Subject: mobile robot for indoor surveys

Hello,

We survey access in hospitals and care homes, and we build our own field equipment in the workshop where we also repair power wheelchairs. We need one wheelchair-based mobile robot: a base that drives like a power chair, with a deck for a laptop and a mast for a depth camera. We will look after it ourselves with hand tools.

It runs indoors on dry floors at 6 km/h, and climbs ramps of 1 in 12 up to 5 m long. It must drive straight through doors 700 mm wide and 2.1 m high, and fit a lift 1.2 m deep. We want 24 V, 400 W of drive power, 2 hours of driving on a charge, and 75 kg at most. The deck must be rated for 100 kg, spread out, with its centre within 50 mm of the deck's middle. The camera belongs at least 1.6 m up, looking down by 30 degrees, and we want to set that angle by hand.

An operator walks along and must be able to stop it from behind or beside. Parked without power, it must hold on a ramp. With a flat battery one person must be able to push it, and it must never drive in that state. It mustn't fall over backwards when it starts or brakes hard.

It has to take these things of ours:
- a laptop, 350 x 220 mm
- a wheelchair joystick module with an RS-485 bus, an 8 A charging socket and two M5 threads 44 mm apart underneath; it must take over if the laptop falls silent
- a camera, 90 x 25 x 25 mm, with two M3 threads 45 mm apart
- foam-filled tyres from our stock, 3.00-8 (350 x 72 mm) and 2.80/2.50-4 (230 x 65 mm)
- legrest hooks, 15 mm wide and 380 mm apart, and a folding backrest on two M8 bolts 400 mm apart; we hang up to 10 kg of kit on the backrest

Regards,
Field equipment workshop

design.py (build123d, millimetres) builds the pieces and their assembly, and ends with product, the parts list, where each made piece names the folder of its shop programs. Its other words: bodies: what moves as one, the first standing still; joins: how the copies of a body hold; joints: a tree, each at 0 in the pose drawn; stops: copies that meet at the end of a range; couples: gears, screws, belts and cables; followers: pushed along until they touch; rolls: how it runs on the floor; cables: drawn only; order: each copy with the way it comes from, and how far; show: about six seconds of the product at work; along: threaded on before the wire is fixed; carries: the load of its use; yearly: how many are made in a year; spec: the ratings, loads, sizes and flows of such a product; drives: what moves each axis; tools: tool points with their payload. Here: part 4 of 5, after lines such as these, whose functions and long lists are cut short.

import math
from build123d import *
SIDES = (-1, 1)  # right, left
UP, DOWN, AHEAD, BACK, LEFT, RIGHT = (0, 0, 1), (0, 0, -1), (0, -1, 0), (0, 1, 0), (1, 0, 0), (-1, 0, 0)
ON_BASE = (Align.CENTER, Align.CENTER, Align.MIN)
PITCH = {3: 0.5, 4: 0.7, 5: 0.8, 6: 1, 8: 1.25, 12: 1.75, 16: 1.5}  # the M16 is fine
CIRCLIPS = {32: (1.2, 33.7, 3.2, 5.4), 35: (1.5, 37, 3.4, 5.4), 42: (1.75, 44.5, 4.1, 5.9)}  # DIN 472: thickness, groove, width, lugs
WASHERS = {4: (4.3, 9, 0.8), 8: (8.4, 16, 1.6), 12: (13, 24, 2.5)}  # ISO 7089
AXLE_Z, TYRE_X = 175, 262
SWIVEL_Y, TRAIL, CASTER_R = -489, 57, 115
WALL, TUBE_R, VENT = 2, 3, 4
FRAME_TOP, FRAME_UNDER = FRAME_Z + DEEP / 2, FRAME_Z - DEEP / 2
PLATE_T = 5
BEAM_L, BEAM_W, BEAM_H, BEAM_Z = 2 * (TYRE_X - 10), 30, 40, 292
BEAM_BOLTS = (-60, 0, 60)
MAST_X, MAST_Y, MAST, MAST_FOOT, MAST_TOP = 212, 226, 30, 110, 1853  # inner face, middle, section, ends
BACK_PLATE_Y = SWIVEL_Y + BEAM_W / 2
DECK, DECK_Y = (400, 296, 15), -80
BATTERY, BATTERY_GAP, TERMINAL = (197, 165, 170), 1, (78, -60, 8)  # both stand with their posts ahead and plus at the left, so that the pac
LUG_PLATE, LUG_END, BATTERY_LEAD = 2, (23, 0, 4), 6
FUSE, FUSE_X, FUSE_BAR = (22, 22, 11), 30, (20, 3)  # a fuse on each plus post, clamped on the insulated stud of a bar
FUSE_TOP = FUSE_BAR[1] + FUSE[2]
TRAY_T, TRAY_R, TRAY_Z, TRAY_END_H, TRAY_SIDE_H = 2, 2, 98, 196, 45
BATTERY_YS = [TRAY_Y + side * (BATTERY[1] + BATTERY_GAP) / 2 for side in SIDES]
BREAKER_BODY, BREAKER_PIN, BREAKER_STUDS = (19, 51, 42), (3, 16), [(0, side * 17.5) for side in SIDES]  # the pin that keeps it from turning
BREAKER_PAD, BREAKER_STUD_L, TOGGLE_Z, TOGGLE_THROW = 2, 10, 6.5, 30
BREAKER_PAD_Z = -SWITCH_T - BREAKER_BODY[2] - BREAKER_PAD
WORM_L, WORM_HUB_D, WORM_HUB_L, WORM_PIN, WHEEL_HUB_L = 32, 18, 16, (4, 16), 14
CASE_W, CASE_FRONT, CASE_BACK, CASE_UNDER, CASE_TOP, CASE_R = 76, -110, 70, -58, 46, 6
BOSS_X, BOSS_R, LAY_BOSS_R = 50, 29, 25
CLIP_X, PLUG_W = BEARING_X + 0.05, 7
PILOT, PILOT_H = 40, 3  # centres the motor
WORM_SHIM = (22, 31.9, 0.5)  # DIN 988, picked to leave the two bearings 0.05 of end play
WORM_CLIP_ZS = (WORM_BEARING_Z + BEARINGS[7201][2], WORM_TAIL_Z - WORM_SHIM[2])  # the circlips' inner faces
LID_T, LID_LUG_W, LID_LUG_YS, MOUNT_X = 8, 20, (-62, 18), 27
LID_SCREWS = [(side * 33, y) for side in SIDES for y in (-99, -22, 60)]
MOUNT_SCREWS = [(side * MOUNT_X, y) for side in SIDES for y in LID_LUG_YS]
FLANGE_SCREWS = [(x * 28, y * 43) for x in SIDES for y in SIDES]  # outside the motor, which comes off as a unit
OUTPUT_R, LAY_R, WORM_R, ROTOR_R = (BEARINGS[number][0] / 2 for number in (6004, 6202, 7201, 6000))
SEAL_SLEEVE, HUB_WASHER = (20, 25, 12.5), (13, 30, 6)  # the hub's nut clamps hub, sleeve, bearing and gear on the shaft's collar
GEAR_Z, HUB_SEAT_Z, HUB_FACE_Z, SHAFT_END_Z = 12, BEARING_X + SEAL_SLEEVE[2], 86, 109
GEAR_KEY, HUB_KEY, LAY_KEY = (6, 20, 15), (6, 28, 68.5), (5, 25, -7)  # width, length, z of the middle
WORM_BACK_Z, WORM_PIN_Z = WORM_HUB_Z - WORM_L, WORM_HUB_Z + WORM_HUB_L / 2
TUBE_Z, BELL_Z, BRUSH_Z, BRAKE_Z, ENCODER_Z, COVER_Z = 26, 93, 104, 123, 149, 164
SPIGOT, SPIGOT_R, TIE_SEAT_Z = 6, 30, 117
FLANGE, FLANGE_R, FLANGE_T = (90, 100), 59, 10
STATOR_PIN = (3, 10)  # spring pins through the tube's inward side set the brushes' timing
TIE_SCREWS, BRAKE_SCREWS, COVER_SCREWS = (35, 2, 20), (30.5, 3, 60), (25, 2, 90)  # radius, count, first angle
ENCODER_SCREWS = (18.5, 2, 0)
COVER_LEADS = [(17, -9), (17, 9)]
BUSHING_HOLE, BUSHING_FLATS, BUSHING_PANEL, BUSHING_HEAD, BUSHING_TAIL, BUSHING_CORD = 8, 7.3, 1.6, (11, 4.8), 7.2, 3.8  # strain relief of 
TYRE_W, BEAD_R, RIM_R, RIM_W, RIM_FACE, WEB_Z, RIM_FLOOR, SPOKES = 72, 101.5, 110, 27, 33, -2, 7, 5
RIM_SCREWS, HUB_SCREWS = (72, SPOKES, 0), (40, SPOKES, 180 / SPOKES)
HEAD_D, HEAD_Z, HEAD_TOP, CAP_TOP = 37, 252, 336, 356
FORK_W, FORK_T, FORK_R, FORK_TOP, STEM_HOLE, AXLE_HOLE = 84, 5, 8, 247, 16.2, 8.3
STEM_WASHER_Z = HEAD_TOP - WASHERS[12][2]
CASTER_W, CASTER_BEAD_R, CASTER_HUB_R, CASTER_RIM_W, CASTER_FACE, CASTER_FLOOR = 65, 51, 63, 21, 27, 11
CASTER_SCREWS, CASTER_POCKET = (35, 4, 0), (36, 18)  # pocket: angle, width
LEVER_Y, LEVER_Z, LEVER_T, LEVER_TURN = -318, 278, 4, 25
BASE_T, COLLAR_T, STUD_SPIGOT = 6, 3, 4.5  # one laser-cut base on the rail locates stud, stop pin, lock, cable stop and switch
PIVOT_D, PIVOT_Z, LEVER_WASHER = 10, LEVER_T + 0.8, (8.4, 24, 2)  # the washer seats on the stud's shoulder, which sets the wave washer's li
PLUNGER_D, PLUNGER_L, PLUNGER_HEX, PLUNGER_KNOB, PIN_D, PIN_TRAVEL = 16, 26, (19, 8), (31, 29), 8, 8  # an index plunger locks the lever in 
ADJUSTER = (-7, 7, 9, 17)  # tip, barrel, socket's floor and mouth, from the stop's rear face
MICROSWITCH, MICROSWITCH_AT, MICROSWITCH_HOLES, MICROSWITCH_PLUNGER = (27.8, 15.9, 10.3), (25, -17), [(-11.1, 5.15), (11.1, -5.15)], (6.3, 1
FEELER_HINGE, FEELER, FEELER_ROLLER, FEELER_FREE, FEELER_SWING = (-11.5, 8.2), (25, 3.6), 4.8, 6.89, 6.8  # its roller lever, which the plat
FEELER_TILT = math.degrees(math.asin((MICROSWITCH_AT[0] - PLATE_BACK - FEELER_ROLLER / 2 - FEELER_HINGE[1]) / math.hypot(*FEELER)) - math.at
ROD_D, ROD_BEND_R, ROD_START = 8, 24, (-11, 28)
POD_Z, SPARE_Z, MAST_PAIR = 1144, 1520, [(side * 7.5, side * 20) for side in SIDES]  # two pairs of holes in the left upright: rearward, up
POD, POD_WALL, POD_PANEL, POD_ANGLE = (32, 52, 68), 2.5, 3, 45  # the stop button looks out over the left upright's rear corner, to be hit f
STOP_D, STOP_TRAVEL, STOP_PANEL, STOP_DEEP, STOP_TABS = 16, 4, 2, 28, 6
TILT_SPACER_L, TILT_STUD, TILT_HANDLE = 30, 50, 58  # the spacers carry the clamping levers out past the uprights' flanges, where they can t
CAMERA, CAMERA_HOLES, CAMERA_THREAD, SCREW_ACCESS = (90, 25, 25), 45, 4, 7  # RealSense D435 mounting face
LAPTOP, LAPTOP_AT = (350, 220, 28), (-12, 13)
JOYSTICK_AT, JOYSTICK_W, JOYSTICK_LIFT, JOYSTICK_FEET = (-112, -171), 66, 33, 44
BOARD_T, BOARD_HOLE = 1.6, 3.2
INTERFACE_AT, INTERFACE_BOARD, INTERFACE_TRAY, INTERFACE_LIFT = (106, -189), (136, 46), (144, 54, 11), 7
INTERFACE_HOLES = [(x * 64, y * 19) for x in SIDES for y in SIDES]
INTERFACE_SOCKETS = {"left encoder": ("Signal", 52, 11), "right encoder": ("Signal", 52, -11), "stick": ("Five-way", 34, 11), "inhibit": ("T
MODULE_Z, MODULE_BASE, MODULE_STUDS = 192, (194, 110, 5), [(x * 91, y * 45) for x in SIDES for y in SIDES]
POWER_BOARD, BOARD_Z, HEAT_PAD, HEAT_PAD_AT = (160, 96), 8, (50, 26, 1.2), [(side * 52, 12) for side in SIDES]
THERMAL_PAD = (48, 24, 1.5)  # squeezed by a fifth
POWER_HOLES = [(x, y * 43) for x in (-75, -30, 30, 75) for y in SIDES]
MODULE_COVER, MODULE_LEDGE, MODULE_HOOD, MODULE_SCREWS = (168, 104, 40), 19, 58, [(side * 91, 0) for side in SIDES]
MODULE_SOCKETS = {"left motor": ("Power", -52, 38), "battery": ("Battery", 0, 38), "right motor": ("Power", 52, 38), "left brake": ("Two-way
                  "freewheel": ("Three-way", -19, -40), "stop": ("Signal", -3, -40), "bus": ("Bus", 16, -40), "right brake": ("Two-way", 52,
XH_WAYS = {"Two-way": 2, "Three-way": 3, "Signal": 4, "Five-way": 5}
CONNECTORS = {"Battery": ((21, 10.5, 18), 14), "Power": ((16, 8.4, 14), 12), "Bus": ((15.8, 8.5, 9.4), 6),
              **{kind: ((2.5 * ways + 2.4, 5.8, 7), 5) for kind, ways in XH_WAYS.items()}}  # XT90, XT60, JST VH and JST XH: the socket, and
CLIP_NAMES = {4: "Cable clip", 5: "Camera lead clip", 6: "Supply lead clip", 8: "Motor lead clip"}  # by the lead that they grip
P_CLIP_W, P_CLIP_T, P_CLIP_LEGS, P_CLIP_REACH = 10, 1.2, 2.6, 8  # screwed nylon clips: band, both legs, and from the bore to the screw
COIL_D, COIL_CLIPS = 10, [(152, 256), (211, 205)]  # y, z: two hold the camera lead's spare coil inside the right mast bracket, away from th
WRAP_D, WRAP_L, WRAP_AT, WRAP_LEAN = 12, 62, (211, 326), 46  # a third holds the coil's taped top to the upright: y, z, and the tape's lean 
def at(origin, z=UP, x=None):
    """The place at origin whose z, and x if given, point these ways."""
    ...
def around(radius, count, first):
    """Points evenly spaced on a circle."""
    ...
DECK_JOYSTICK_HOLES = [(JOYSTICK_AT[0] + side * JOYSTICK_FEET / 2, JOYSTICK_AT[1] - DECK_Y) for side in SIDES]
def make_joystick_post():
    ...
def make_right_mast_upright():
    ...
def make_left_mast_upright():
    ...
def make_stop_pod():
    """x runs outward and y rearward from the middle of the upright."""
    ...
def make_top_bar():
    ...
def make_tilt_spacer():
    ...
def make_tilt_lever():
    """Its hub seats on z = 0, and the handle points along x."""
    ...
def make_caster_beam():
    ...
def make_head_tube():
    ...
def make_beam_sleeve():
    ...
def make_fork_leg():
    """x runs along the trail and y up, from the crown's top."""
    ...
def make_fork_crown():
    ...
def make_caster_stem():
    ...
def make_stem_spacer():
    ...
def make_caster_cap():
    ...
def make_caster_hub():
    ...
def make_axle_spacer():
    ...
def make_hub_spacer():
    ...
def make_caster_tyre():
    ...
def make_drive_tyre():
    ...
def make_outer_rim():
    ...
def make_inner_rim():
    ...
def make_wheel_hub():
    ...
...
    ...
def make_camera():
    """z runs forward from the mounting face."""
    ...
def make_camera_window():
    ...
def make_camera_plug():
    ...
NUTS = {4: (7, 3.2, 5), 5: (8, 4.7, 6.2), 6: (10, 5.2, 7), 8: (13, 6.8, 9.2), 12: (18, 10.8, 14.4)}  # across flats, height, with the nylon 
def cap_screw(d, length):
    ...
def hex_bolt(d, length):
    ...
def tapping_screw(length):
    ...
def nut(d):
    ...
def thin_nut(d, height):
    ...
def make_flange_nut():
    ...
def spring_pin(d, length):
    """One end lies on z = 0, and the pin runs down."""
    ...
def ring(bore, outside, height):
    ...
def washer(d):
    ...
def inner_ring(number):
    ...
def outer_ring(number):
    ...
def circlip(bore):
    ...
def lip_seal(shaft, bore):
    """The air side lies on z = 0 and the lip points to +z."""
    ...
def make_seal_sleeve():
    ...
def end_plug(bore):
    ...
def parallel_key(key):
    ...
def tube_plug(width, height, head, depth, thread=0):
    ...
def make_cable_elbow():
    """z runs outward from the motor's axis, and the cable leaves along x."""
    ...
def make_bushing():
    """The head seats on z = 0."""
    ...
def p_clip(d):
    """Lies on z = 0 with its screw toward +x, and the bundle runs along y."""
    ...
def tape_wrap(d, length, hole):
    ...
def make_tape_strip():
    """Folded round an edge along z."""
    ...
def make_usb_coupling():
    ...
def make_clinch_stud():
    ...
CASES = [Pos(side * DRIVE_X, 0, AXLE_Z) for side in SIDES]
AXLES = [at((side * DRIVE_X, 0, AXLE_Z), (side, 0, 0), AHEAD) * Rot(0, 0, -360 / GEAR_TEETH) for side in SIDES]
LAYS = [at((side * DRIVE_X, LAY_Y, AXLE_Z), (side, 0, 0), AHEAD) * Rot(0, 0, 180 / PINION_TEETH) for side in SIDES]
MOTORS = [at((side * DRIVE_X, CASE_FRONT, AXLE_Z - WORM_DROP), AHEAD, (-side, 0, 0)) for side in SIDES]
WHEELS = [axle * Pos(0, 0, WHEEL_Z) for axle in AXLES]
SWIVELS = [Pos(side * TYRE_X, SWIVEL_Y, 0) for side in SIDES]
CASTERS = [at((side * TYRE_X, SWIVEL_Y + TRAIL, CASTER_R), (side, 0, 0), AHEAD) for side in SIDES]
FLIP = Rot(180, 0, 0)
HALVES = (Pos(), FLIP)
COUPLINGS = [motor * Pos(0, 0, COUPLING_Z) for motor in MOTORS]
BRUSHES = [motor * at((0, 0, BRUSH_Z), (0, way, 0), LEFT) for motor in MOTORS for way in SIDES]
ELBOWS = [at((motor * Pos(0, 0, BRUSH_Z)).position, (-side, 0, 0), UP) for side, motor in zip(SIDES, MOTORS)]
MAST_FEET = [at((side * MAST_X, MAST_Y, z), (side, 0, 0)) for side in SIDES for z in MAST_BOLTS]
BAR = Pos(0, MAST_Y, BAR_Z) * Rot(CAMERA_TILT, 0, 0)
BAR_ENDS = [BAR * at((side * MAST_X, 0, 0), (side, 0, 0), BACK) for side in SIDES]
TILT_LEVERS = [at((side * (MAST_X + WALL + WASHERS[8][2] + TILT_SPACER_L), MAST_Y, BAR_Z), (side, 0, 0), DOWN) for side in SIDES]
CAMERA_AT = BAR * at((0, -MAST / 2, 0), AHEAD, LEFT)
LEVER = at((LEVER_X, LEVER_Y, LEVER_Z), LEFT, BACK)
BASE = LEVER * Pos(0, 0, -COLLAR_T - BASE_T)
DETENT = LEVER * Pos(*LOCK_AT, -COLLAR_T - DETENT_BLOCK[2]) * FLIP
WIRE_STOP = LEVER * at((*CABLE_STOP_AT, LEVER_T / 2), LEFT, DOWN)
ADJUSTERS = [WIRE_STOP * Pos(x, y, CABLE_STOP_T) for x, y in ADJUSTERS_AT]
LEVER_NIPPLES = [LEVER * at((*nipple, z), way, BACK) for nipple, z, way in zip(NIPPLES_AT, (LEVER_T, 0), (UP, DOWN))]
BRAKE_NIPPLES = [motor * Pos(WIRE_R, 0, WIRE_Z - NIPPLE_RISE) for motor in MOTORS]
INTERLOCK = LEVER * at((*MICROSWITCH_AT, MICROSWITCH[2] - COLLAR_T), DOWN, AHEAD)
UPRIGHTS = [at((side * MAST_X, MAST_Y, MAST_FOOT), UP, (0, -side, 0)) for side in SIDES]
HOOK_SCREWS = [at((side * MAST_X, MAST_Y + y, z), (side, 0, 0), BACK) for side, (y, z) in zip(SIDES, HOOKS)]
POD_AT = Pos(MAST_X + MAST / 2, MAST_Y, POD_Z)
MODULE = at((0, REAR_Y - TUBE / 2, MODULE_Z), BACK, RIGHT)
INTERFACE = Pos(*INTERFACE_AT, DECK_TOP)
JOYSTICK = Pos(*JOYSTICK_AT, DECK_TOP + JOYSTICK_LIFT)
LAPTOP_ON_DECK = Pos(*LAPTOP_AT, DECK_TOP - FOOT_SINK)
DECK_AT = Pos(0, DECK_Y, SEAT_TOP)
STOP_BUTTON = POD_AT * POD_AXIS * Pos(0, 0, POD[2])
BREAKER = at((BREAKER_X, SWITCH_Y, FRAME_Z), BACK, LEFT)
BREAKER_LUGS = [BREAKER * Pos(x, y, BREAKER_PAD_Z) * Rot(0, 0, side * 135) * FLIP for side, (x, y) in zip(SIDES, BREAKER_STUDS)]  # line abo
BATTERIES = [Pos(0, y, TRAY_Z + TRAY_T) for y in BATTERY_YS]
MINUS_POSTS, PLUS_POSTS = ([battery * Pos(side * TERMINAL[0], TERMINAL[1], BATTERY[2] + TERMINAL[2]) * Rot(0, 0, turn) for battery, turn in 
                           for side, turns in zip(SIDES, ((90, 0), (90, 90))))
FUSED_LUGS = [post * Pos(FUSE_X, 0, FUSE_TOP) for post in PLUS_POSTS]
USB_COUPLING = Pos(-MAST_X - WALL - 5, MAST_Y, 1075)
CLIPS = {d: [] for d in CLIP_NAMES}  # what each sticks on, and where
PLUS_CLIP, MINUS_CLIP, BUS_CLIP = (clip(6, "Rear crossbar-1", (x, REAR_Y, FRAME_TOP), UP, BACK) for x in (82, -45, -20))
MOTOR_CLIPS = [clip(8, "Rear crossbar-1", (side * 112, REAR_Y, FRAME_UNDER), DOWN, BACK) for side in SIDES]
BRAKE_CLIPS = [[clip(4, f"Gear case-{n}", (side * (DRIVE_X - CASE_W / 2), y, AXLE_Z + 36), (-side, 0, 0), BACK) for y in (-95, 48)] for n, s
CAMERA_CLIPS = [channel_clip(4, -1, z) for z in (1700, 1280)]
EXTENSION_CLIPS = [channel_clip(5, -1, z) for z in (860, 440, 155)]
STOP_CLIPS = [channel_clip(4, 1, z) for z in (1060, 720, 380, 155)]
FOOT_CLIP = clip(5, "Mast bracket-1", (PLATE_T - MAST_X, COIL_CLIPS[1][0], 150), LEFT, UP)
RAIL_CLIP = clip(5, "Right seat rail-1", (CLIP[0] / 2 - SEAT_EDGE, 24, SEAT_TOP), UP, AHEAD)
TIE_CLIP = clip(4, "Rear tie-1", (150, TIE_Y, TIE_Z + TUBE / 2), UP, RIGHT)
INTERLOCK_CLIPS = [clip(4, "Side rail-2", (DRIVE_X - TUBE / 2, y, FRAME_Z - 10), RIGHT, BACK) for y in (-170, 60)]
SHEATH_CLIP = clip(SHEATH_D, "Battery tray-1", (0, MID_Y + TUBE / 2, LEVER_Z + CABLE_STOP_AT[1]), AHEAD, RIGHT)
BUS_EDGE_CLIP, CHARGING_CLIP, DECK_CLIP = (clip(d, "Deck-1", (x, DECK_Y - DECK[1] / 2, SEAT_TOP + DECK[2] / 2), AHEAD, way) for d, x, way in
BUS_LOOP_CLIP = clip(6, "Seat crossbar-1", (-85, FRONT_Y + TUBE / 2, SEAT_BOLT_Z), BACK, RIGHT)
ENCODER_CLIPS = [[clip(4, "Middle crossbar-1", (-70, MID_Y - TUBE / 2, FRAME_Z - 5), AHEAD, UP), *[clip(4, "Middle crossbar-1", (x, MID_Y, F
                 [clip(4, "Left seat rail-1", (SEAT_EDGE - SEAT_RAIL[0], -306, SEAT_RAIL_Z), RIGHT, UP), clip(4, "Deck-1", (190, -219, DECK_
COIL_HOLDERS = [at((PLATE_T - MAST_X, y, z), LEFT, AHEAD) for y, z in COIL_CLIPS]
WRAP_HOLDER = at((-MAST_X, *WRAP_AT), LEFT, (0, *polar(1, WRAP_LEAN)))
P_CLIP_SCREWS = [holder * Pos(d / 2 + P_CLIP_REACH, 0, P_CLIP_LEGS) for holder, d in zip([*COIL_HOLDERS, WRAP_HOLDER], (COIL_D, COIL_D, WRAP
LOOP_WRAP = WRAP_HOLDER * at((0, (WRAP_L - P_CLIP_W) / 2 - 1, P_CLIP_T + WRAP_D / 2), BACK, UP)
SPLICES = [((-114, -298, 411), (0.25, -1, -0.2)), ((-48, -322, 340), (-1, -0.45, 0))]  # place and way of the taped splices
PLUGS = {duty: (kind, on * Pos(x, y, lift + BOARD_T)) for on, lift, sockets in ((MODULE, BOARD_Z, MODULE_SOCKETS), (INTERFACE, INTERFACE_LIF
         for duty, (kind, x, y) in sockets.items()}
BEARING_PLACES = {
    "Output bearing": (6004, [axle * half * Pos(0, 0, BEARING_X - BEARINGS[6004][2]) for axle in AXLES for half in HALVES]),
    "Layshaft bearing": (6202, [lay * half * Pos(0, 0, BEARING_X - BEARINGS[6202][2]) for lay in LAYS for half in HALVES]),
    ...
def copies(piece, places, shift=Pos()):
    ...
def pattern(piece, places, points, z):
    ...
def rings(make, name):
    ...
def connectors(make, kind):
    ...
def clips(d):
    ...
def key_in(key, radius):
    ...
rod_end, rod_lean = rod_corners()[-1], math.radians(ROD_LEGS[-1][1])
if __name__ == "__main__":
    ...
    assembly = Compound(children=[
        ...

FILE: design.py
        # mast and camera
        UPRIGHTS[0] * make_right_mast_upright(),  # Right mast upright-1
        UPRIGHTS[1] * make_left_mast_upright(),  # Left mast upright-1
        *copies(cap_screw(4, 25), HOOK_SCREWS, Pos(0, 0, WALL)),  # Hook screw
        *copies(nut(4), HOOK_SCREWS, FLIP),  # Hook nut
        Pos(-MAST_X, MAST_Y - MAST / 2, 1046) * make_tape_strip(),  # Tape strip-1
        POD_AT * make_stop_pod(),  # Stop pod-1
        *copies(tapping_screw(13), [POD_AT * at((-MAST / 2, y, z), RIGHT) for y, z in MAST_PAIR]),  # Pod screw
        STOP_BUTTON * make_stop_body(),  # Stop button body-1
        STOP_BUTTON * make_stop_head(),  # Stop button head-1
        STOP_BUTTON * Pos(0, 0, STOP_PANEL - POD_PANEL) * make_stop_nut(),  # Stop button nut-1
        STOP_BUTTON * make_stop_contacts(),  # Stop button contacts-1
        *copies(washer(8), MAST_FEET + BAR_ENDS, Pos(0, 0, WALL)),  # Mast washer
        *copies(cap_screw(8, 20), MAST_FEET, Pos(0, 0, WALL + WASHERS[8][2])),  # Mast screw
        *copies(nut(8), MAST_FEET, Pos(0, 0, -PLATE_T) * FLIP),  # Mast nut
        BAR * make_top_bar(),  # Top bar-1
        *copies(tube_plug(MAST, MAST, 0, 25, thread=8), BAR_ENDS),  # Bar insert
        *copies(make_tilt_spacer(), BAR_ENDS, Pos(0, 0, WALL + WASHERS[8][2])),  # Tilt spacer
        *copies(make_tilt_lever(), TILT_LEVERS),  # Tilt lever
        CAMERA_AT * make_camera(),  # Depth camera-1
        CAMERA_AT * make_camera_window(),  # Camera window-1
        CAMERA_AT * at((-CAMERA[0] / 2, 0, 11), RIGHT, UP) * make_camera_plug(),  # Camera plug-1
        *copies(cap_screw(3, 5), [CAMERA_AT * Pos(side * CAMERA_HOLES / 2, 0, -WALL) for side in SIDES], FLIP),  # Camera screw with thread lock
        # caster beam and casters
        Pos(0, SWIVEL_Y, BEAM_Z) * make_caster_beam(),  # Caster beam-1
        *copies(make_beam_sleeve(), [at((x, BACK_PLATE_Y, BEAM_Z), AHEAD) for x in BEAM_BOLTS]),  # Beam sleeve
        *copies(hex_bolt(8, 45), [at((x, SWIVEL_Y - BEAM_W / 2 - PLATE_T, BEAM_Z), AHEAD) for x in BEAM_BOLTS]),  # Beam bolt
        *copies(make_head_tube(), SWIVELS),  # Head tube
        *rings(outer_ring, "Swivel bearing"),  # Swivel bearing outer
        *rings(inner_ring, "Swivel bearing"),  # Swivel bearing inner
        *copies(make_stem_spacer(), SWIVELS),  # Stem spacer
        *copies(make_caster_stem(), SWIVELS),  # Caster stem
        *copies(washer(12), SWIVELS, Pos(0, 0, STEM_WASHER_Z)),  # Stem washer
        *copies(nut(12), SWIVELS, Pos(0, 0, HEAD_TOP)),  # Stem nut
        *copies(make_caster_cap(), SWIVELS, Pos(0, 0, HEAD_TOP)),  # Caster cap
        *copies(make_fork_crown(), SWIVELS, Pos(0, 0, FORK_TOP)),  # Fork crown
        *copies(make_fork_leg(), [swivel * at((side * (FORK_W - FORK_T) / 2 - FORK_T / 2, 0, FORK_TOP), LEFT, BACK) for swivel in SWIVELS for side in SIDES]),  # Fork leg
        *copies(make_caster_tyre(), CASTERS),  # Caster tyre
        *copies(make_caster_hub(), [caster * half for caster in CASTERS for half in HALVES]),  # Caster hub
        *pattern(cap_screw(6, 30), CASTERS, around(*CASTER_SCREWS), CASTER_FLOOR),  # Caster hub screw
        *copies(nut(6), [caster * Pos(x, y, -CASTER_FLOOR) for caster in CASTERS for x, y in around(*CASTER_SCREWS)], FLIP),  # Caster hub nut
        *rings(outer_ring, "Caster bearing"),  # Caster bearing outer
        *rings(inner_ring, "Caster bearing"),  # Caster bearing inner
        *copies(make_hub_spacer(), CASTERS),  # Hub spacer
        *copies(make_axle_spacer(), [caster * half for caster in CASTERS for half in HALVES], Pos(0, 0, CASTER_FACE)),  # Axle spacer
        *copies(washer(8), [caster * half for caster in CASTERS for half in HALVES], Pos(0, 0, FORK_W / 2)),  # Axle washer
        *copies(hex_bolt(8, 100), CASTERS, Pos(0, 0, FORK_W / 2 + WASHERS[8][2])),  # Axle bolt
        *copies(nut(8), CASTERS, FLIP * Pos(0, 0, FORK_W / 2 + WASHERS[8][2])),  # Axle nut
        # gearboxes
        *copies(make_gear_case(), CASES),  # Gear case
        *copies(make_gear_lid(), CASES, Pos(0, 0, CASE_TOP)),  # Gear lid
        *pattern(cap_screw(5, 16), CASES, LID_SCREWS, CASE_TOP + LID_T),  # Lid screw with thread lock
        *pattern(cap_screw(8, 20), CASES, MOUNT_SCREWS, FRAME_UNDER - AXLE_Z),  # Mount screw with thread lock
        *copies(make_worm_shaft(), MOTORS),  # Worm shaft
        *copies(make_worm(), MOTORS),  # Worm

        *copies(spring_pin(*WORM_PIN), MOTORS, at((WORM_PIN[1] / 2, 0, WORM_PIN_Z), LEFT, BACK)),  # Worm pin
        *rings(outer_ring, "Worm bearing"),  # Worm bearing outer
        *rings(inner_ring, "Worm bearing"),  # Worm bearing inner
        *rings(outer_ring, "Worm tail bearing"),  # Worm tail bearing outer
        *rings(inner_ring, "Worm tail bearing"),  # Worm tail bearing inner
        *copies(ring(*WORM_SHIM), MOTORS, Pos(0, 0, WORM_CLIP_ZS[1])),  # Worm shim
        *copies(circlip(32), [motor * Pos(0, 0, z) * half for motor in MOTORS for z, half in zip(WORM_CLIP_ZS, HALVES)]),  # Worm circlip
        *copies(end_plug(32), MOTORS, Pos(0, 0, CASE_FRONT - CASE_BACK)),  # Worm plug
        *copies(lip_seal(12, 32), MOTORS, Pos(0, 0, -PILOT_H - 1) * FLIP),  # Worm seal
        *copies(make_layshaft(), LAYS),  # Layshaft
        *copies(make_worm_wheel(), LAYS),  # Worm wheel
        *copies(parallel_key(LAY_KEY), LAYS, key_in(LAY_KEY, LAY_R)),  # Worm wheel key
        *copies(make_layshaft_spacer(), LAYS),  # Layshaft spacer
        *rings(outer_ring, "Layshaft bearing"),  # Layshaft bearing outer
        *rings(inner_ring, "Layshaft bearing"),  # Layshaft bearing inner
        *copies(circlip(35), [lay * half for lay in LAYS for half in HALVES], Pos(0, 0, CLIP_X + 0.05)),  # Layshaft circlip
        *copies(end_plug(35), [lay * half for lay in LAYS for half in HALVES], Pos(0, 0, BOSS_X) * FLIP),  # Layshaft plug
        *copies(make_output_shaft(), AXLES),  # Output shaft
        *copies(make_output_gear(), AXLES),  # Output gear
        *copies(parallel_key(GEAR_KEY), AXLES, key_in(GEAR_KEY, OUTPUT_R)),  # Gear key
        *rings(outer_ring, "Output bearing"),  # Output bearing outer
        *rings(inner_ring, "Output bearing"),  # Output bearing inner
        *copies(make_seal_sleeve(), AXLES),  # Seal sleeve
        *copies(circlip(42), [axle * half for axle in AXLES for half in HALVES], Pos(0, 0, CLIP_X + 0.05)),  # Output circlip
        *copies(lip_seal(SEAL_SLEEVE[1], 42), AXLES, Pos(0, 0, BOSS_X) * FLIP),  # Output seal
        *copies(end_plug(42), AXLES, Pos(0, 0, -BOSS_X)),  # Output plug
        # motors
        *copies(make_coupling_hub(), [coupling * half for coupling in COUPLINGS for half in HALVES]),  # Coupling hub
        *copies(make_coupling_spider(), COUPLINGS),  # Coupling spider
        *copies(make_motor_flange(), MOTORS),  # Motor flange
        *pattern(cap_screw(5, 20), MOTORS, FLANGE_SCREWS, FLANGE_T),  # Flange screw
        *copies(make_motor_tube(), MOTORS),  # Motor tube
        *copies(spring_pin(*STATOR_PIN), [motor * pin for motor in MOTORS for pin in STATOR_PIN_PLACES]),  # Stator pin
        *copies(make_magnet(), [motor * Rot(0, 0, turn) for motor in MOTORS for turn in (0, 180)]),  # Stator magnet
        *copies(make_motor_shaft(), MOTORS),  # Motor shaft
        *copies(make_armature(), MOTORS),  # Motor armature
        *rings(outer_ring, "Motor bearing"),  # Motor bearing outer
        *rings(inner_ring, "Motor bearing"),  # Motor bearing inner
        *copies(make_end_bell(), MOTORS),  # End bell
        *pattern(cap_screw(5, 100), MOTORS, around(*TIE_SCREWS), TIE_SEAT_Z),  # Tie screw
        *copies(make_brush_holder(), BRUSHES),  # Brush holder
        *copies(make_brush(), BRUSHES),  # Carbon brush
        *copies(make_brush_cap(), BRUSHES),  # Brush cap
        *copies(make_cable_elbow(), ELBOWS),  # Cable elbow
        *copies(make_brake_body(), MOTORS),  # Brake body
        *copies(make_brake_disc(), MOTORS),  # Brake disc
        *copies(make_brake_release(), MOTORS),  # Brake release arm
        *copies(make_screw_nipple(), BRAKE_NIPPLES + LEVER_NIPPLES),  # Screw nipple
        *pattern(cap_screw(4, 25), MOTORS, around(*BRAKE_SCREWS), ENCODER_Z - 6),  # Brake screw
        *copies(make_encoder(), MOTORS),  # Encoder
        *copies(make_encoder_disc(), MOTORS),  # Encoder disc
        *pattern(cap_screw(3, 8), MOTORS, around(*ENCODER_SCREWS), ENCODER_Z + 2),  # Encoder screw
        *copies(make_brake_cover(), MOTORS),  # Brake cover
        *pattern(cap_screw(4, 12), MOTORS, around(*COVER_SCREWS), ENCODER_Z + 6),  # Brake cover screw
        *pattern(make_bushing(), MOTORS, COVER_LEADS, COVER_Z),  # Lead bushing
        # drive wheels
        *copies(parallel_key(HUB_KEY), AXLES, key_in(HUB_KEY, OUTPUT_R)),  # Hub key
        *copies(make_wheel_hub(), WHEELS),  # Wheel hub
        *copies(ring(*HUB_WASHER), AXLES, Pos(0, 0, HUB_FACE_Z)),  # Hub washer
        *copies(nut(12), AXLES, Pos(0, 0, HUB_FACE_Z + HUB_WASHER[2])),  # Hub nut
        *copies(make_outer_rim(), WHEELS),  # Outer rim
        *copies(make_inner_rim(), WHEELS),  # Inner rim
        *copies(make_drive_tyre(), WHEELS),  # Drive tyre
        *pattern(cap_screw(8, 20), WHEELS, around(*RIM_SCREWS), RIM_FLOOR),  # Rim screw with thread lock
        *pattern(cap_screw(8, 20), WHEELS, around(*HUB_SCREWS), RIM_FLOOR),  # Wheel screw with thread lock
        # freewheel lever
        BASE * make_lever_base(),  # Lever base-1
        LEVER * make_lever_stud(),  # Lever stud-1
        LEVER * Pos(*STOP_PIN_AT) * make_stop_pin(),  # Stop pin-1
        WIRE_STOP * make_cable_stop(),  # Cable stop-1
        *copies(make_cable_adjuster(), ADJUSTERS),  # Cable adjuster
        *copies(thin_nut(5, 2.5), ADJUSTERS),  # Adjuster nut
        INTERLOCK * make_microswitch_body(),  # Freewheel switch body-1
        INTERLOCK * Pos(*FEELER_HINGE) * Rot(0, 0, FEELER_TILT - FEELER_FREE) * Pos(*FEELER_HINGE).inverse() * make_microswitch_lever(),  # Freewheel switch lever-1
        *pattern(cap_screw(3, 14), [LEVER], MICROSWITCH_SCREWS, MICROSWITCH[2] - COLLAR_T),  # Switch screw with thread lock
        DETENT * make_detent_block(),  # Detent block-1
        DETENT * make_plunger_body(),  # Index plunger body-1
        DETENT * make_plunger_pin(),  # Index plunger pin-1
        LEVER * make_lever_plate(),  # Lever plate-1
        LEVER * Pos(0, 0, LEVER_T + ROD_D / 2) * make_lever_rod(),  # Lever rod-1
        LEVER * at((*rod_end, LEVER_T + ROD_D / 2), (math.sin(rod_lean), math.cos(rod_lean), 0)) * Pos(0, 0, -10) * make_knob(),  # Lever knob-1
        LEVER * Pos(0, 0, LEVER_T) * ring(10.5, 20, 0.5),  # Wave washer-1
        LEVER * Pos(0, 0, PIVOT_Z) * ring(*LEVER_WASHER),  # Lever washer-1
        LEVER * Pos(0, 0, PIVOT_Z + LEVER_WASHER[2]) * nut(8),  # Lever nut-1
        # supply and power module
        *copies(make_battery(), BATTERIES),  # Battery
        *copies(make_battery_strap(), [Pos(0, y, TRAY_Z) for y in BATTERY_YS]),  # Battery strap
        *copies(make_fuse_holder(), PLUS_POSTS),  # Fuse holder
        *copies(make_fuse(), PLUS_POSTS, Pos(FUSE_X, 0, FUSE_BAR[1])),  # Battery fuse
        *copies(cable_lug(6), MINUS_POSTS + FUSED_LUGS),  # Battery lug
        *copies(make_flange_nut(), FUSED_LUGS, Pos(0, 0, LUG_PLATE)),  # Fuse nut
        *copies(cap_screw(6, 12), [post * Pos(0, 0, seat) for posts, seat in ((MINUS_POSTS, LUG_PLATE), (PLUS_POSTS, FUSE_BAR[1])) for post in posts]),  # Terminal screw
        *copies(make_minus_boot(), MINUS_POSTS),  # Minus boot
        *copies(make_plus_boot(), PLUS_POSTS),  # Plus boot
        BREAKER * make_breaker(),  # Circuit breaker-1
        BREAKER * Pos(0, 0, TOGGLE_Z) * Rot(TOGGLE_THROW / 2, 0, 0) * make_breaker_toggle(),  # Breaker toggle-1
        BREAKER * thin_nut(12, 3),  # Breaker nut-1
        *copies(cable_lug(5), BREAKER_LUGS),  # Breaker lug
        *copies(thin_nut(5, NUTS[5][1]), BREAKER_LUGS, Pos(0, 0, LUG_PLATE)),  # Breaker lug nut
        *copies(make_breaker_boot(), BREAKER_LUGS),  # Breaker boot
        *pattern(make_clinch_stud(), [MODULE], MODULE_STUDS, -TRAY_T),  # Module stud
        MODULE * make_module_base(),  # Module base-1
        *pattern(nut(5), [MODULE], MODULE_STUDS, MODULE_BASE[2]),  # Module nut
        *pattern(Box(*THERMAL_PAD, align=ON_BASE), [MODULE], HEAT_PAD_AT, BOARD_Z - HEAT_PAD[2]),  # Thermal pad
        MODULE * Pos(0, 0, BOARD_Z) * make_power_board(),  # Power board-1
        *pattern(cap_screw(3, 8), [MODULE], POWER_HOLES, BOARD_Z + BOARD_T),  # Board screw
        *connectors(socket_shell, "Battery"),  # Battery socket
        *connectors(plug_body, "Battery"),  # Battery plug
        *connectors(socket_shell, "Power"),  # Power socket
        *connectors(plug_body, "Power"),  # Power plug
        *connectors(socket_shell, "Bus"),  # Bus socket
        *connectors(plug_body, "Bus"),  # Bus plug
        *connectors(socket_shell, "Two-way"),  # Two-way socket
        *connectors(plug_body, "Two-way"),  # Two-way plug
        *connectors(socket_shell, "Three-way"),  # Three-way socket
        *connectors(plug_body, "Three-way"),  # Three-way plug
        *connectors(socket_shell, "Signal"),  # Signal socket
        *connectors(plug_body, "Signal"),  # Signal plug
        *connectors(socket_shell, "Five-way"),  # Five-way socket
        *connectors(plug_body, "Five-way"),  # Five-way plug
        MODULE * make_module_cover(),  # Module cover-1
        *pattern(cap_screw(4, 8), [MODULE], MODULE_SCREWS, MODULE_BASE[2] + 4),  # Module cover screw
        # on the deck
        INTERFACE * make_interface_tray(),  # Interface tray-1
        INTERFACE * Pos(0, 0, INTERFACE_LIFT) * make_interface_board(),  # Interface board-1
        *pattern(tapping_screw(19), [INTERFACE], INTERFACE_HOLES, INTERFACE_LIFT + BOARD_T),  # Interface screw
        JOYSTICK * make_joystick(),  # Joystick module-1
        JOYSTICK * at((JOYSTICK_LEADS[0][0], JOYSTICK_END, JOYSTICK_LEADS[0][1]), AHEAD) * make_round_plug(),  # Joystick plug-1
        *copies(hex_bolt(5, 55), [DECK_AT * Pos(x, y, -1) for x, y in DECK_JOYSTICK_HOLES], FLIP),  # Joystick screw
        *pattern(ring(5.3, 15, 1), [DECK_AT], DECK_JOYSTICK_HOLES, -1),  # Joystick washer
        *pattern(make_joystick_post(), [DECK_AT], DECK_JOYSTICK_HOLES, DECK[2]),  # Joystick post
        *copies(tape_wrap(24, 20, 7.2), [at(*splice) for splice in SPLICES]),  # Tape wrap
        LOOP_WRAP * tape_wrap(WRAP_D, WRAP_L, WRAP_D - 1.2),  # Loop wrap-1
        WRAP_HOLDER * p_clip(WRAP_D),  # Wrap clip-1
        *copies(p_clip(COIL_D), COIL_HOLDERS),  # Coil clip
        *copies(washer(4), P_CLIP_SCREWS),  # Clip washer
        *copies(cap_screw(4, 8), P_CLIP_SCREWS[:2], Pos(0, 0, WASHERS[4][2])),  # Coil clip screw
        P_CLIP_SCREWS[2] * Pos(0, 0, WASHERS[4][2]) * cap_screw(4, 12),  # Wrap clip screw-1
        P_CLIP_SCREWS[2] * Pos(0, 0, -P_CLIP_LEGS - WALL) * FLIP * nut(4),  # Wrap clip nut-1
        *clips(4),  # Cable clip
        *clips(5),  # Camera lead clip
        *clips(6),  # Supply lead clip
        *clips(8),  # Motor lead clip
        USB_COUPLING * make_usb_coupling(),  # USB coupling-1
        LAPTOP_ON_DECK * make_laptop(),  # Laptop-1
        LAPTOP_ON_DECK * at((-LAPTOP[0] / 2, -42, 13), RIGHT, BACK) * make_usb_plug(),  # Camera USB plug-1
        LAPTOP_ON_DECK * at((LAPTOP[0] / 2, -80, 13), LEFT, BACK) * make_usb_plug(),  # Interface USB plug-1
    ])


# ---------------------------------------------------------------- product

def made(folder, material, finish, **more):
    return {"folder": folder, "material": material, "finish": finish, **more}


def unit(name, material, finish, grams, **more):
    return {"bought": name, "material": material, "finish": finish, "grams": grams, **more}


def thread(d, start, end, male=False):
    return {"male": male, "d": d, "pitch": PITCH[d], "from": list(start), "to": list(end)}


def of(name, k, each=1):
    """The copies of a piece on side k (0 right, 1 left) that has this many on each side."""
    return [f"{name}-{k * each + n + 1}" for n in range(each)]


def every(name, count):
    return of(name, 0, count)


def put(names, way=None, travel=40, **more):
    step = {"put": [names] if isinstance(names, str) else names, **more}
    return {**step, "from": list(way), "travel": travel} if way else step


def group(name, *steps):
    return {"group": name, "steps": list(steps)}


def bearing(name, number):
    return [f"{name} outer-{number}", f"{name} inner-{number}"]


def connector(duty, part):
    """The copy that is the socket or the plug of this duty."""
    kind = PLUGS[duty][0]
    return f"{kind} {part}-{[other for other in PLUGS if PLUGS[other][0] == kind].index(duty) + 1}"


def point(place, *local):
    return tuple((place * Pos(*local)).position)


def heading(place, *local):
    return tuple((place * Pos(*local)).position - place.position)


def cable(d, finish, *points, bodies=("frame", "frame")):
    """A cable through points; a point is a place, or a place and the cable's way there."""
    places = [Vector(p[0] if len(p) == 2 else p) for p in points]
    unit_step = lambda a, b: (places[b] - places[a]).normalized()
    ways = [Vector(p[1]) if len(p) == 2 else unit_step(k - 1, k) + unit_step(k, k + 1) for k, p in enumerate(points)]
    on = [bodies[0], *["frame"] * (len(points) - 2), bodies[1]]
    return {"d": d, "finish": finish, "through": [[body, [round(v, 1) for v in p], [round(v, 3) for v in way.normalized()]] for body, p, way in zip(on, places, ways)]}


def leaves(place, *local, along=UP):
    return point(place, *local), heading(place, *along)


def enters(place, *local, along=UP):
    return point(place, *local), tuple(-v for v in heading(place, *along))


def plugs_in(duty, x=0):
    kind, place = PLUGS[duty]
    (_, _, height), grip = CONNECTORS[kind]
    return enters(place, x, 0, height + grip)


def bend(start, way, toward, radius, angle):
    """The middle and the end of an arc that leaves start along way."""
    way, toward = Vector(way).normalized(), Vector(toward).normalized()
    return [(tuple(Vector(start) + way * (radius * math.sin(t)) + toward * (radius * (1 - math.cos(t)))), tuple(way * math.cos(t) + toward * math.sin(t)))
            for t in (math.radians(angle / 2), math.radians(angle))]


def through(place):
    return leaves(place, 0, 0, 0, along=LEFT)


def out_of_cover(k, lead):
    """A lead's way from the brake or the encoder on side k through its bushing."""
    return [leaves(MOTORS[k], *COVER_LEADS[lead], z) for z in (ENCODER_Z + 1, COVER_Z + BUSHING_HEAD[1])]


def stick_on(*holders):
    """The steps that stick on these pieces' cable clips."""
    return [put(f"{CLIP_NAMES[d]}-{n}", heading(place, 0, 0, 1) if "upright" not in holder else (math.copysign(1, place.position.X), 0, 0), 20)
            for d in CLIPS for n, (holder, place) in enumerate(CLIPS[d], 1) if holder in holders]


STEEL, LIGHT_ALLOY, BLACK, NYLON = "mild steel S235", "aluminium 6061-T6", "black paint", "black plastic"
FRAME_PIECES = ["Side rail", "Link rail", "Front crossbar", "Middle crossbar", "Rear crossbar", "Rear tie", "Nose rail", "Nose post", "Gusset", "Low crossbar", "Keel", "Drop post", "Back plate",
                "Front plate", "Motor plate", "Mast bracket", "Seat strap", "Battery tray", "Switch bracket", "Right seat rail", "Left seat rail", "Seat crossbar", "Seat sleeve", "Legrest sleeve",
                "Side ring", "Socket post", "Backrest lug", "Caster beam", "Beam sleeve", "Head tube", "Lever stud", "Stop pin", "Detent block", "Cable stop", "Lever base", "Roller cheek"]
MADE = {
    **{name: (STEEL, BLACK) for name in FRAME_PIECES},
    **{name: ("structural steel S355", BLACK) for name in ("Fork crown", "Fork leg", "Lever plate")},
    **{name: ("alloy steel 42CrMo4", BLACK) for name in ("Caster stem", "Lever rod")},
    **{name: (STEEL, "zinc steel") for name in ("Stem spacer", "Hub spacer", "Axle spacer", "Joystick post", "Roller sleeve", "Tilt spacer")},
    **{name: ("PA12", NYLON) for name in ("Legrest socket", "Caster cap", "Brake cover", "Module cover")},
    "Interface tray": ("PA12", "white plastic"),
    "Stop pod": ("PA12", "yellow plastic"),
    "Caster hub": ("acetal (POM)", "#25282b plastic"),
    "Deck": ("plywood", "maple"),
    **{name: ("aluminium 6063-T6", "aluminium") for name in ("Right mast upright", "Left mast upright", "Top bar")},
    **{name: (LIGHT_ALLOY, BLACK) for name in ("Gear case", "Gear lid", "Motor flange", "Inner rim", "Outer rim")},
    **{name: (LIGHT_ALLOY, "aluminium") for name in ("End bell", "Module base")},
    **{name: ("case-hardening steel 16MnCr5", "steel") for name in ("Layshaft", "Output gear")},
    **{name: ("alloy steel 42CrMo4", "steel") for name in ("Output shaft", "Worm shaft")},
    "Wheel hub": ("steel C45", BLACK),
    "Motor shaft": ("steel C45", "steel"),
    "Layshaft spacer": (STEEL, "steel"),
    "Motor tube": (STEEL, BLACK),
    "Power board": ("FR4", "green plastic"),
    "Interface board": ("FR4", "white plastic"),
}
STANDARD = {
    "Seat bolt": "ISO4017 M8x40", "Beam bolt": "ISO4017 M8x45", "Deck screw": "ISO10642 M5x25", "Interface screw": "TAPPING 2.9x19",
    "Roller bolt": "ISO4017 M8x60", "Pod screw": "TAPPING 2.9x13", "Hook screw": "ISO4762 M4x25", "Hook nut": "ISO10511 M4", "Switch screw with thread lock": "ISO4762 M3x14", "Adjuster nut": "ISO4035 M5",
    "Coil clip screw": "ISO4762 M4x8", "Wrap clip screw": "ISO4762 M4x12", "Wrap clip nut": "ISO10511 M4", "Clip washer": "ISO7089 M4", "Breaker lug nut": "ISO4032 M5",
    **{name: "ISO4762 M8x20" for name in ("Mast screw", "Mount screw with thread lock", "Rim screw with thread lock", "Wheel screw with thread lock")},
    "Caster hub screw": "ISO4762 M6x30", "Terminal screw": "ISO4762 M6x12", "Lid screw with thread lock": "ISO4762 M5x16", "Flange screw": "ISO4762 M5x20", "Tie screw": "ISO4762 M5x100",
    "Joystick screw": "ISO4017 M5x55", "Brake screw": "ISO4762 M4x25", "Brake cover screw": "ISO4762 M4x12", "Module cover screw": "ISO4762 M4x8",
    "Camera screw with thread lock": "ISO4762 M3x5", "Encoder screw": "ISO4762 M3x8", "Board screw": "ISO4762 M3x8",
    **{name: "ISO7040 M8" for name in ("Seat nut", "Mast nut", "Axle nut", "Lever nut", "Roller nut")},
    "Stem nut": "ISO7040 M12", "Hub nut": "ISO7040 M12", "Caster hub nut": "ISO7040 M6", "Deck nut": "ISO7040 M5", "Module nut": "ISO7040 M5",
    **{name: "ISO7089 M8" for name in ("Seat shim", "Mast washer", "Axle washer")},
    "Stem washer": "ISO7089 M12", "Wave washer": "DIN137 M10", "Module stud": "STUD M5x16",
    **{f"{name} {part}": f"BEARING {number}" for name, (number, _) in BEARING_PLACES.items() for part in ("outer", "inner") if number != 7201},
}
FINISHES = {**{name: {"finish": "blackened steel"} for name in ("Beam bolt", "Axle washer", "Seat bolt", "Hub nut", "Pod screw")},
            **{name: {"finish": "zinc steel"} for name in ("Rim screw with thread lock", "Wheel screw with thread lock", "Caster hub screw", "Joystick screw", "Deck screw", "Camera screw with thread lock",
                                                           "Hook screw")}}
MOTOR_SET = "brushed DC motor set 24 V 200 W 2500 rpm 0.76 N m: ferrite magnets and wound armature"
BRAKE = "spring-applied brake 3 N m, 24 V 7 W, 70 x 26, with hand release"
ENCODER = "optical kit encoder, 500 lines, 5 V, push-on disc for a shaft of 8 with a flat"
STOP = "emergency stop button 16 mm, 30 mm head, twist release, 2 NC"
INTERLOCK_UNIT = "lever microswitch V3, roller lever 25 mm, 5 A 250 V"
ROLLER = "solid wheel 75 x 32, bore 12, plain bearing, rubber, 50 kg"
THRUST_BEARING = "angular contact ball bearing 7201 B, 12 x 32 x 10"
CAMERA_UNIT = "stereo depth camera RealSense D435, USB 5 V 3.5 W"
BREAKER_UNIT = "switching circuit breaker 35 A 65 V DC, hydraulic-magnetic with motor delay, on-off toggle, M12 bush, M5 studs"
HOLDER = "brush holder 6 x 10, brass in an insulating sleeve, with screw cap"
PLUNGER = "index plunger M16x1.5, pin 8, travel 8, no rest position"
BOUGHT = {
    "Axle bolt": unit("hexagon bolt ISO 4014 M8 x 100, class 8.8", "steel", "blackened steel", 45, threads=[thread(8, (0, 0, -78), (0, 0, -100), male=True)]),
    "Anti-tip wheel bush": unit(ROLLER, "PA6", "grey plastic", 9),
    "Anti-tip wheel centre": unit(ROLLER, "PA6", NYLON, 49),
    "Anti-tip wheel tread": unit(ROLLER, "rubber", "grey rubber", 65),
    "Worm": unit("ground worm, module 1.25, 4 starts, right hand, pitch diameter 20, bore 12, case-hardened", "case-hardening steel 16MnCr5", "steel", 67),
    "Worm wheel": unit("throated bronze worm wheel CuSn12Ni, module 1.25, 40 teeth, for 4 starts at 35 mm centres, bore 15 with keyway", "phosphor bronze", "bronze", 270),
    **{f"{name} {part}": unit(THRUST_BEARING, "bearing steel 100Cr6", "steel", grams) for name in ("Worm bearing", "Worm tail bearing") for part, grams in (("outer", 26), ("inner", 10))},
    "Worm shim": unit("shim ring 22 x 32 x 0.5, steel, DIN 988", "steel", "steel", 1.6),
    "Worm pin": unit("slotted spring pin ISO 8752 4 x 16, heavy duty, 11.24 kN", "spring steel", "blackened steel", 0.9),
    "Stator pin": unit("slotted spring pin ISO 8752 3 x 10, heavy duty, 6.32 kN", "spring steel", "blackened steel", 0.3),
    "Seal sleeve": unit("inner ring LR 20 x 25 x 12.5, hardened and ground", "bearing steel 100Cr6", "steel", 17),
    "Hub washer": unit("heavy washer DIN 7349 M12, 30 x 6", "steel", "blackened steel", 27),
    "Lever washer": unit("large or penny washer ISO7093 M8, 24 x 2, zinc steel", "mild steel", "zinc steel", 6.2),
    "Cable adjuster": unit("Bowden barrel adjuster M5 x 14, for a 4 mm sheath", "brass", "nickel", 4, threads=[thread(5, (0, 0, ADJUSTER[0]), (0, 0, ADJUSTER[1]), male=True)]),
    "Freewheel switch body": unit(INTERLOCK_UNIT, "pbt", NYLON, 6.1),
    "Freewheel switch lever": unit(INTERLOCK_UNIT, "stainless steel 304", "stainless steel", 0.84),
    "Joystick washer": unit("large or penny washer ISO7093 M5, 15 x 1, zinc steel", "mild steel", "zinc steel", 1.2),
    "Index plunger body": unit(PLUNGER, "zinc steel", "zinc steel", 35, threads=[thread(PLUNGER_D, (0, 0, -1), (0, 0, -PLUNGER_L), male=True)]),
    "Index plunger pin": unit(PLUNGER, "steel pin, blackened, with a pa6 knob", NYLON, 35),
    "Screw nipple": unit("Bowden screw nipple with a 4 mm shank, for 1.5 mm wire", "brass", "nickel", 2),
    **{name: unit(f"self-adhesive cable clip 14 x 14, grips a lead of {d - 1} to {d} mm", "PA6", "grey plastic" if d == 5 else NYLON, 0.6) for d, name in CLIP_NAMES.items()},
    **{name: unit(f"nylon P-clip {d} mm, 10 wide, M4, black", "PA6", NYLON, grams, flexible=True) for name, d, grams in (("Coil clip", COIL_D, 0.85), ("Wrap clip", WRAP_D, 0.95))},
    "Lead bushing": unit("strain relief bushing, hole 8 x 7.3, round cord 3.8", "PA6", NYLON, 0.54),
    "Minus boot": unit("insulating boot for an M6 battery terminal and its lug", "rubber", "black rubber", 5),
    "Plus boot": unit("insulating boot for a battery terminal with its fuse holder", "rubber", "black rubber", 18),
    "Breaker boot": unit("insulating boot for an M5 stud and its lug", "rubber", "#c0281e rubber", 4),
    "Fuse holder": unit("battery terminal fuse holder, tinned copper bar with an insulated M6 stud", "copper", "tin", 36,
                        threads=[thread(6, (FUSE_X, 0, FUSE_TOP), (FUSE_X, 0, FUSE_TOP + 11), male=True)]),
    "Battery fuse": unit("battery terminal fuse 50 A 58 V DC, breaks 2000 A, 22 x 22 x 11", "ceramic", "white plastic", 14),
    "Fuse nut": unit("flange nut M6, smooth, class 8, zinc plated, DIN 6923", "steel", "zinc steel", 3.8, threads=[thread(6, (0, 0, 0), (0, 0, 6))]),
    "Drive tyre": unit("foam-filled wheelchair tyre 3.00-8, 350 x 72, block tread", "rubber", "#7e8071 rubber", 2100),
    "Caster tyre": unit("foam-filled wheelchair tyre 2.80/2.50-4, 230 x 65, ribbed", "rubber", "#868a7e rubber", 800),
    "Tube plug": unit("ribbed tube end plug for tube 50 x 25 x 2", "polyethylene", NYLON, 8),
    "Low bar plug": unit("ribbed tube end plug for tube 30 x 25 x 2", "polyethylene", NYLON, 5),
    "Rail plug": unit("ribbed tube end plug for tube 40 x 20 x 2", "polyethylene", NYLON, 5),
    "Tilt lever": unit("adjustable clamping lever 63 mm with stud M8 x 50, black", "zinc", BLACK, 85, threads=[thread(8, (0, 0, 0), (0, 0, -TILT_STUD), male=True)]),
    "Bar insert": unit("ribbed threaded tube insert 30 x 30 x 2, M8", "PA6-GF30", NYLON, 28, threads=[thread(8, (0, 0, 0), (0, 0, -25))]),
    "Depth camera": unit(CAMERA_UNIT, "aluminium", "aluminium", 68, threads=[thread(3, (side * CAMERA_HOLES / 2, 0, 0), (side * CAMERA_HOLES / 2, 0, CAMERA_THREAD)) for side in SIDES]
                         + [{"male": False, "d": 6.35, "pitch": 1.27, "from": [0, -CAMERA[1] / 2, 12], "to": [0, 7 - CAMERA[1] / 2, 12]}]),
    "Camera window": unit(CAMERA_UNIT, "glass", NYLON, 4),
    "Camera plug": unit("USB-C plug of a lead", "PVC", NYLON, 5),
    "Camera USB plug": unit("USB-A plug of an extension lead", "PVC", "#1f74d0 plastic", 8),
    "Interface USB plug": unit("USB-A plug of a lead", "PVC", NYLON, 8),
    **{f"{name} circlip": unit(f"bore circlip DIN 472 {bore} x {CIRCLIPS[bore][0]}", "spring steel", "blackened steel", grams, flexible=True)
       for name, bore, grams in (("Worm", 32, 2.2), ("Layshaft", 35, 3.5), ("Output", 42, 5.4))},
    "Worm seal": unit("rotary shaft seal 12 x 32 x 7, type A, NBR", "rubber NBR", "black rubber", 9),
    "Output seal": unit("rotary shaft seal 25 x 42 x 7, type A, NBR", "rubber NBR", "black rubber", 12),
    "Worm plug": unit("sealing end cap 32 x 7, NBR", "rubber NBR", "black rubber", 9),
    "Layshaft plug": unit("sealing end cap 35 x 7, NBR", "rubber NBR", "black rubber", 10),
    "Output plug": unit("sealing end cap 42 x 7, NBR", "rubber NBR", "black rubber", 14),
    **{name: unit(f"parallel key DIN6885 A {w} x {w} x {length}, steel C45", "steel C45", "steel", round(w * w * length * 0.0074, 1))
       for name, (w, length, _) in (("Gear key", GEAR_KEY), ("Hub key", HUB_KEY), ("Worm wheel key", LAY_KEY))},
    "Coupling hub": unit("steel hub of a compact jaw coupling 20 x 24, bore 10 with two flats 7 apart", "steel C45", "steel", 17),
    "Coupling spider": unit("spider of a jaw coupling 20, polyurethane 98 Shore A, 5 N m rated, 10 peak", "TPU", "red plastic", 1.7),
    "Stator magnet": unit(MOTOR_SET, "ferrite", "dark grey paint", 135),
    "Motor armature": unit(MOTOR_SET, "copper", "copper", 1050),
    "Brush holder": unit(HOLDER, "brass", "aluminium", 14, threads=[{"male": False, "d": 14, "pitch": 1, "from": [0, 0, 45], "to": [0, 0, 50]}]),
    "Brush cap": unit(HOLDER, "bakelite", NYLON, 2, threads=[{"male": True, "d": 14, "pitch": 1, "from": [0, 0, 45], "to": [0, 0, 49.5]}]),
    "Carbon brush": unit("motor carbon brush 6 x 10 x 15, copper graphite, with spring and cap", "graphite", "dark grey paint", 4),
    "Cable elbow": unit("right-angle strain relief grommet for a 12 mm hole, 8 mm cable", "rubber", "black rubber", 5),
    "Tape wrap": unit("PVC insulating tape 19 mm, wound over a cable splice", "PVC", "#f0407a plastic", 6),
    "Loop wrap": unit("PVC insulating tape 19 mm, wound round a coiled lead", "PVC", NYLON, 2),

    "Tape strip": unit("PVC adhesive tape 38 mm, a short strip", "PVC", "red plastic", 0.3),
    "USB coupling": unit("USB-A socket and plug of two leads, mated", "PVC", "#1f74d0 plastic", 14),
    "Brake body": unit(BRAKE, STEEL, "zinc steel", 480, threads=[thread(d, (x, y, ENCODER_Z), (x, y, ENCODER_Z - 8)) for d, holes in ((4, COVER_SCREWS), (3, ENCODER_SCREWS))
                                                                 for x, y in around(*holes)]),
    "Brake disc": unit(BRAKE, STEEL, "dark grey paint", 45),
    "Brake release arm": unit(BRAKE, STEEL, "yellow plastic", 8),
    "Encoder": unit(ENCODER, "PC", NYLON, 14),
    "Encoder disc": unit(ENCODER, "PC", "grey plastic", 1),
    "Lever knob": unit("mushroom knob 26 mm, M8, black", "phenolic plastic", NYLON, 9, threads=[thread(ROD_D, (0, 0, 0), (0, 0, 11))]),
    "Battery": unit("lithium iron phosphate battery 12.8 V 45 Ah, 197 x 165 x 170, for two in series, 70 A for 10 s", "ABS", "#202224 plastic", 6000,
                    threads=[thread(6, (side * TERMINAL[0], TERMINAL[1], BATTERY[2] + TERMINAL[2]), (side * TERMINAL[0], TERMINAL[1], BATTERY[2] + TERMINAL[2] - 12)) for side in SIDES]),
    "Battery strap": unit("lashing strap 25 mm with cam buckle", "fabric", "black fabric", 60, flexible=True),
    "Battery lug": unit("insulated ring terminal M6, 6 mm2", "copper", "tin", 7),
    "Breaker lug": unit("insulated ring terminal M5, 6 mm2", "copper", "tin", 7),
    "Circuit breaker": unit(BREAKER_UNIT, "bakelite", NYLON, 68, threads=[{"male": True, "d": 12, "pitch": 1, "from": [0, 0, 0], "to": [0, 0, 9]},
                                                                         *[thread(5, (x, y, BREAKER_PAD_Z), (x, y, BREAKER_PAD_Z - BREAKER_STUD_L), male=True) for x, y in BREAKER_STUDS]]),
    "Breaker toggle": unit(BREAKER_UNIT, "brass", "nickel", 4),
    "Breaker nut": unit(BREAKER_UNIT, "brass", "nickel", 3, threads=[{"male": False, "d": 12, "pitch": 1, "from": [0, 0, 0], "to": [0, 0, 3]}]),
    "Stop button body": unit(STOP, "PA6", NYLON, 5, threads=[{"male": True, "d": STOP_D, "pitch": 1, "from": [0, 0, -9.5], "to": [0, 0, -0.5]}]),
    "Stop button head": unit(STOP, "PA6", "red plastic", 6),
    "Stop button nut": unit(STOP, "PA6", "grey plastic", 1.5, threads=[{"male": False, "d": STOP_D, "pitch": 1, "from": [0, 0, -STOP_PANEL - 3.9], "to": [0, 0, -STOP_PANEL]}]),
    "Stop button contacts": unit(STOP, "PA6", "grey plastic", 5),
    "Thermal pad": unit("thermal pad 48 x 24 x 1.5, 3 W/mK", "silicone", "grey rubber", 3),
    **{f"{kind} {part}": unit(f"{series} {what}, {rating}", "PA6", finish, grams) for part, what in (("socket", "board socket"), ("plug", "plug of a lead"))
       for kind, series, rating, finish, grams in (("Battery", "XT90", "90 A", "yellow plastic", 8), ("Power", "XT60", "60 A", "yellow plastic", 4), ("Bus", "JST VH", "4 ways, 10 A", "white plastic", 1.5),
                                                   *[(kind, "JST XH", f"{ways} ways, 3 A", "white plastic", 0.5) for kind, ways in XH_WAYS.items()])},
    "Joystick module": unit("wheelchair joystick module 24 V with keypad, 8 A charging socket and RS-485 bus", "ABS", "#1c1d20 plastic", 380,
                            threads=[thread(5, (side * JOYSTICK_FEET / 2, 0, 0), (side * JOYSTICK_FEET / 2, 0, 9)) for side in SIDES]),
    "Joystick plug": unit("XLR plug of a lead, 3 pins", "zinc", "#35363a paint", 30),
    "Laptop": unit("laptop computer, 14 inch, with its own battery", "ABS", "#1c1d20 plastic", 2200),
}

SIDE_NAMES = ("right", "left")
bodies, joins, joints, couples, drives, drive_steps, caster_steps, wheel_steps = {"frame": []}, [], [], [], [], [], [], []


def join(how, first, *others):
    joins.extend([first, other, how] for other in others)


def hinge(name, on, place, axis, **more):
    joints.append({"name": name, "type": "hinge", "on": on, "moves": name, "at": list(place.position), "axis": list(axis), **more})


# MIG fillet welds; their beads are left out
join("weld", "Front crossbar-1", *every("Link rail", 2), *every("Nose rail", 2), *every("Nose post", 2), "Seat strap-1", "Seat strap-2")
join("weld", "Middle crossbar-1", *every("Side rail", 2), *every("Link rail", 2), "Battery tray-1")
join("weld", "Rear crossbar-1", *every("Side rail", 2), *every("Mast bracket", 2), "Battery tray-1", "Switch bracket-1", "Seat strap-3", "Seat strap-4")
join("weld", "Rear tie-1", *every("Mast bracket", 2), *every("Roller cheek", 4))
join("weld", "Low crossbar-1", *every("Nose post", 2), "Keel-1")
join("weld", "Drop post-1", "Keel-1", "Back plate-1")
join("weld", "Back plate-1", *every("Nose rail", 2))
join("weld", "Lever base-1", "Link rail-2", "Lever stud-1", "Stop pin-1", "Detent block-1", "Cable stop-1")  # stud and pin are plug-welded from behind
join("weld", "Caster beam-1", *every("Head tube", 2), *every("Beam sleeve", 3))
join("weld", "Lever plate-1", "Lever rod-1")
join("press", "Lever plate-1", *of("Screw nipple", 1, 2))
join("press", "Front crossbar-1", "Tube plug-1", "Tube plug-3")
join("press", "Middle crossbar-1", "Tube plug-2", "Tube plug-4")
join("press", "Low crossbar-1", *every("Low bar plug", 2))
join("glue", "Module base-1", *every("Thermal pad", 2))  # self-adhesive
join("press", "Top bar-1", *every("Bar insert", 2))
join("press", "Battery tray-1", *every("Module stud", 4))
join("tie", "Battery tray-1", *every("Battery strap", 2))  # drawn tight by their cam buckles
MODULE_ENDS, INTERFACE_ENDS = ({part: [connector(duty, part) for duty in sockets] for part in ("socket", "plug")} for sockets in (MODULE_SOCKETS, INTERFACE_SOCKETS))
join("solder", "Power board-1", *MODULE_ENDS["socket"])
join("solder", "Interface board-1", *INTERFACE_ENDS["socket"])
join("rests", "Laptop-1", "Deck-1")
join("glue", "Right mast upright-1", "USB coupling-1")  # double-sided tape
join("glue", "Right mast upright-1", "Tape strip-1")
for d, name in CLIP_NAMES.items():
    for n, (holder, _) in enumerate(CLIPS[d], 1):
        join("glue", holder, f"{name}-{n}")  # self-adhesive
join("clamp", "Wrap clip-1", "Loop wrap-1")
for screw, boot in zip(every("Terminal screw", 4) + every("Breaker lug nut", 2), every("Minus boot", 2) + every("Plus boot", 2) + every("Breaker boot", 2)):
    join("press", screw, boot)
for socket, plug in [*[(connector(duty, "socket"), connector(duty, "plug")) for duty in PLUGS], ("Depth camera-1", "Camera plug-1"),
                     ("Laptop-1", "Camera USB plug-1"), ("Laptop-1", "Interface USB plug-1"), ("Joystick module-1", "Joystick plug-1")]:
    join("press", socket, plug)  # held by its contacts and pulled out by hand
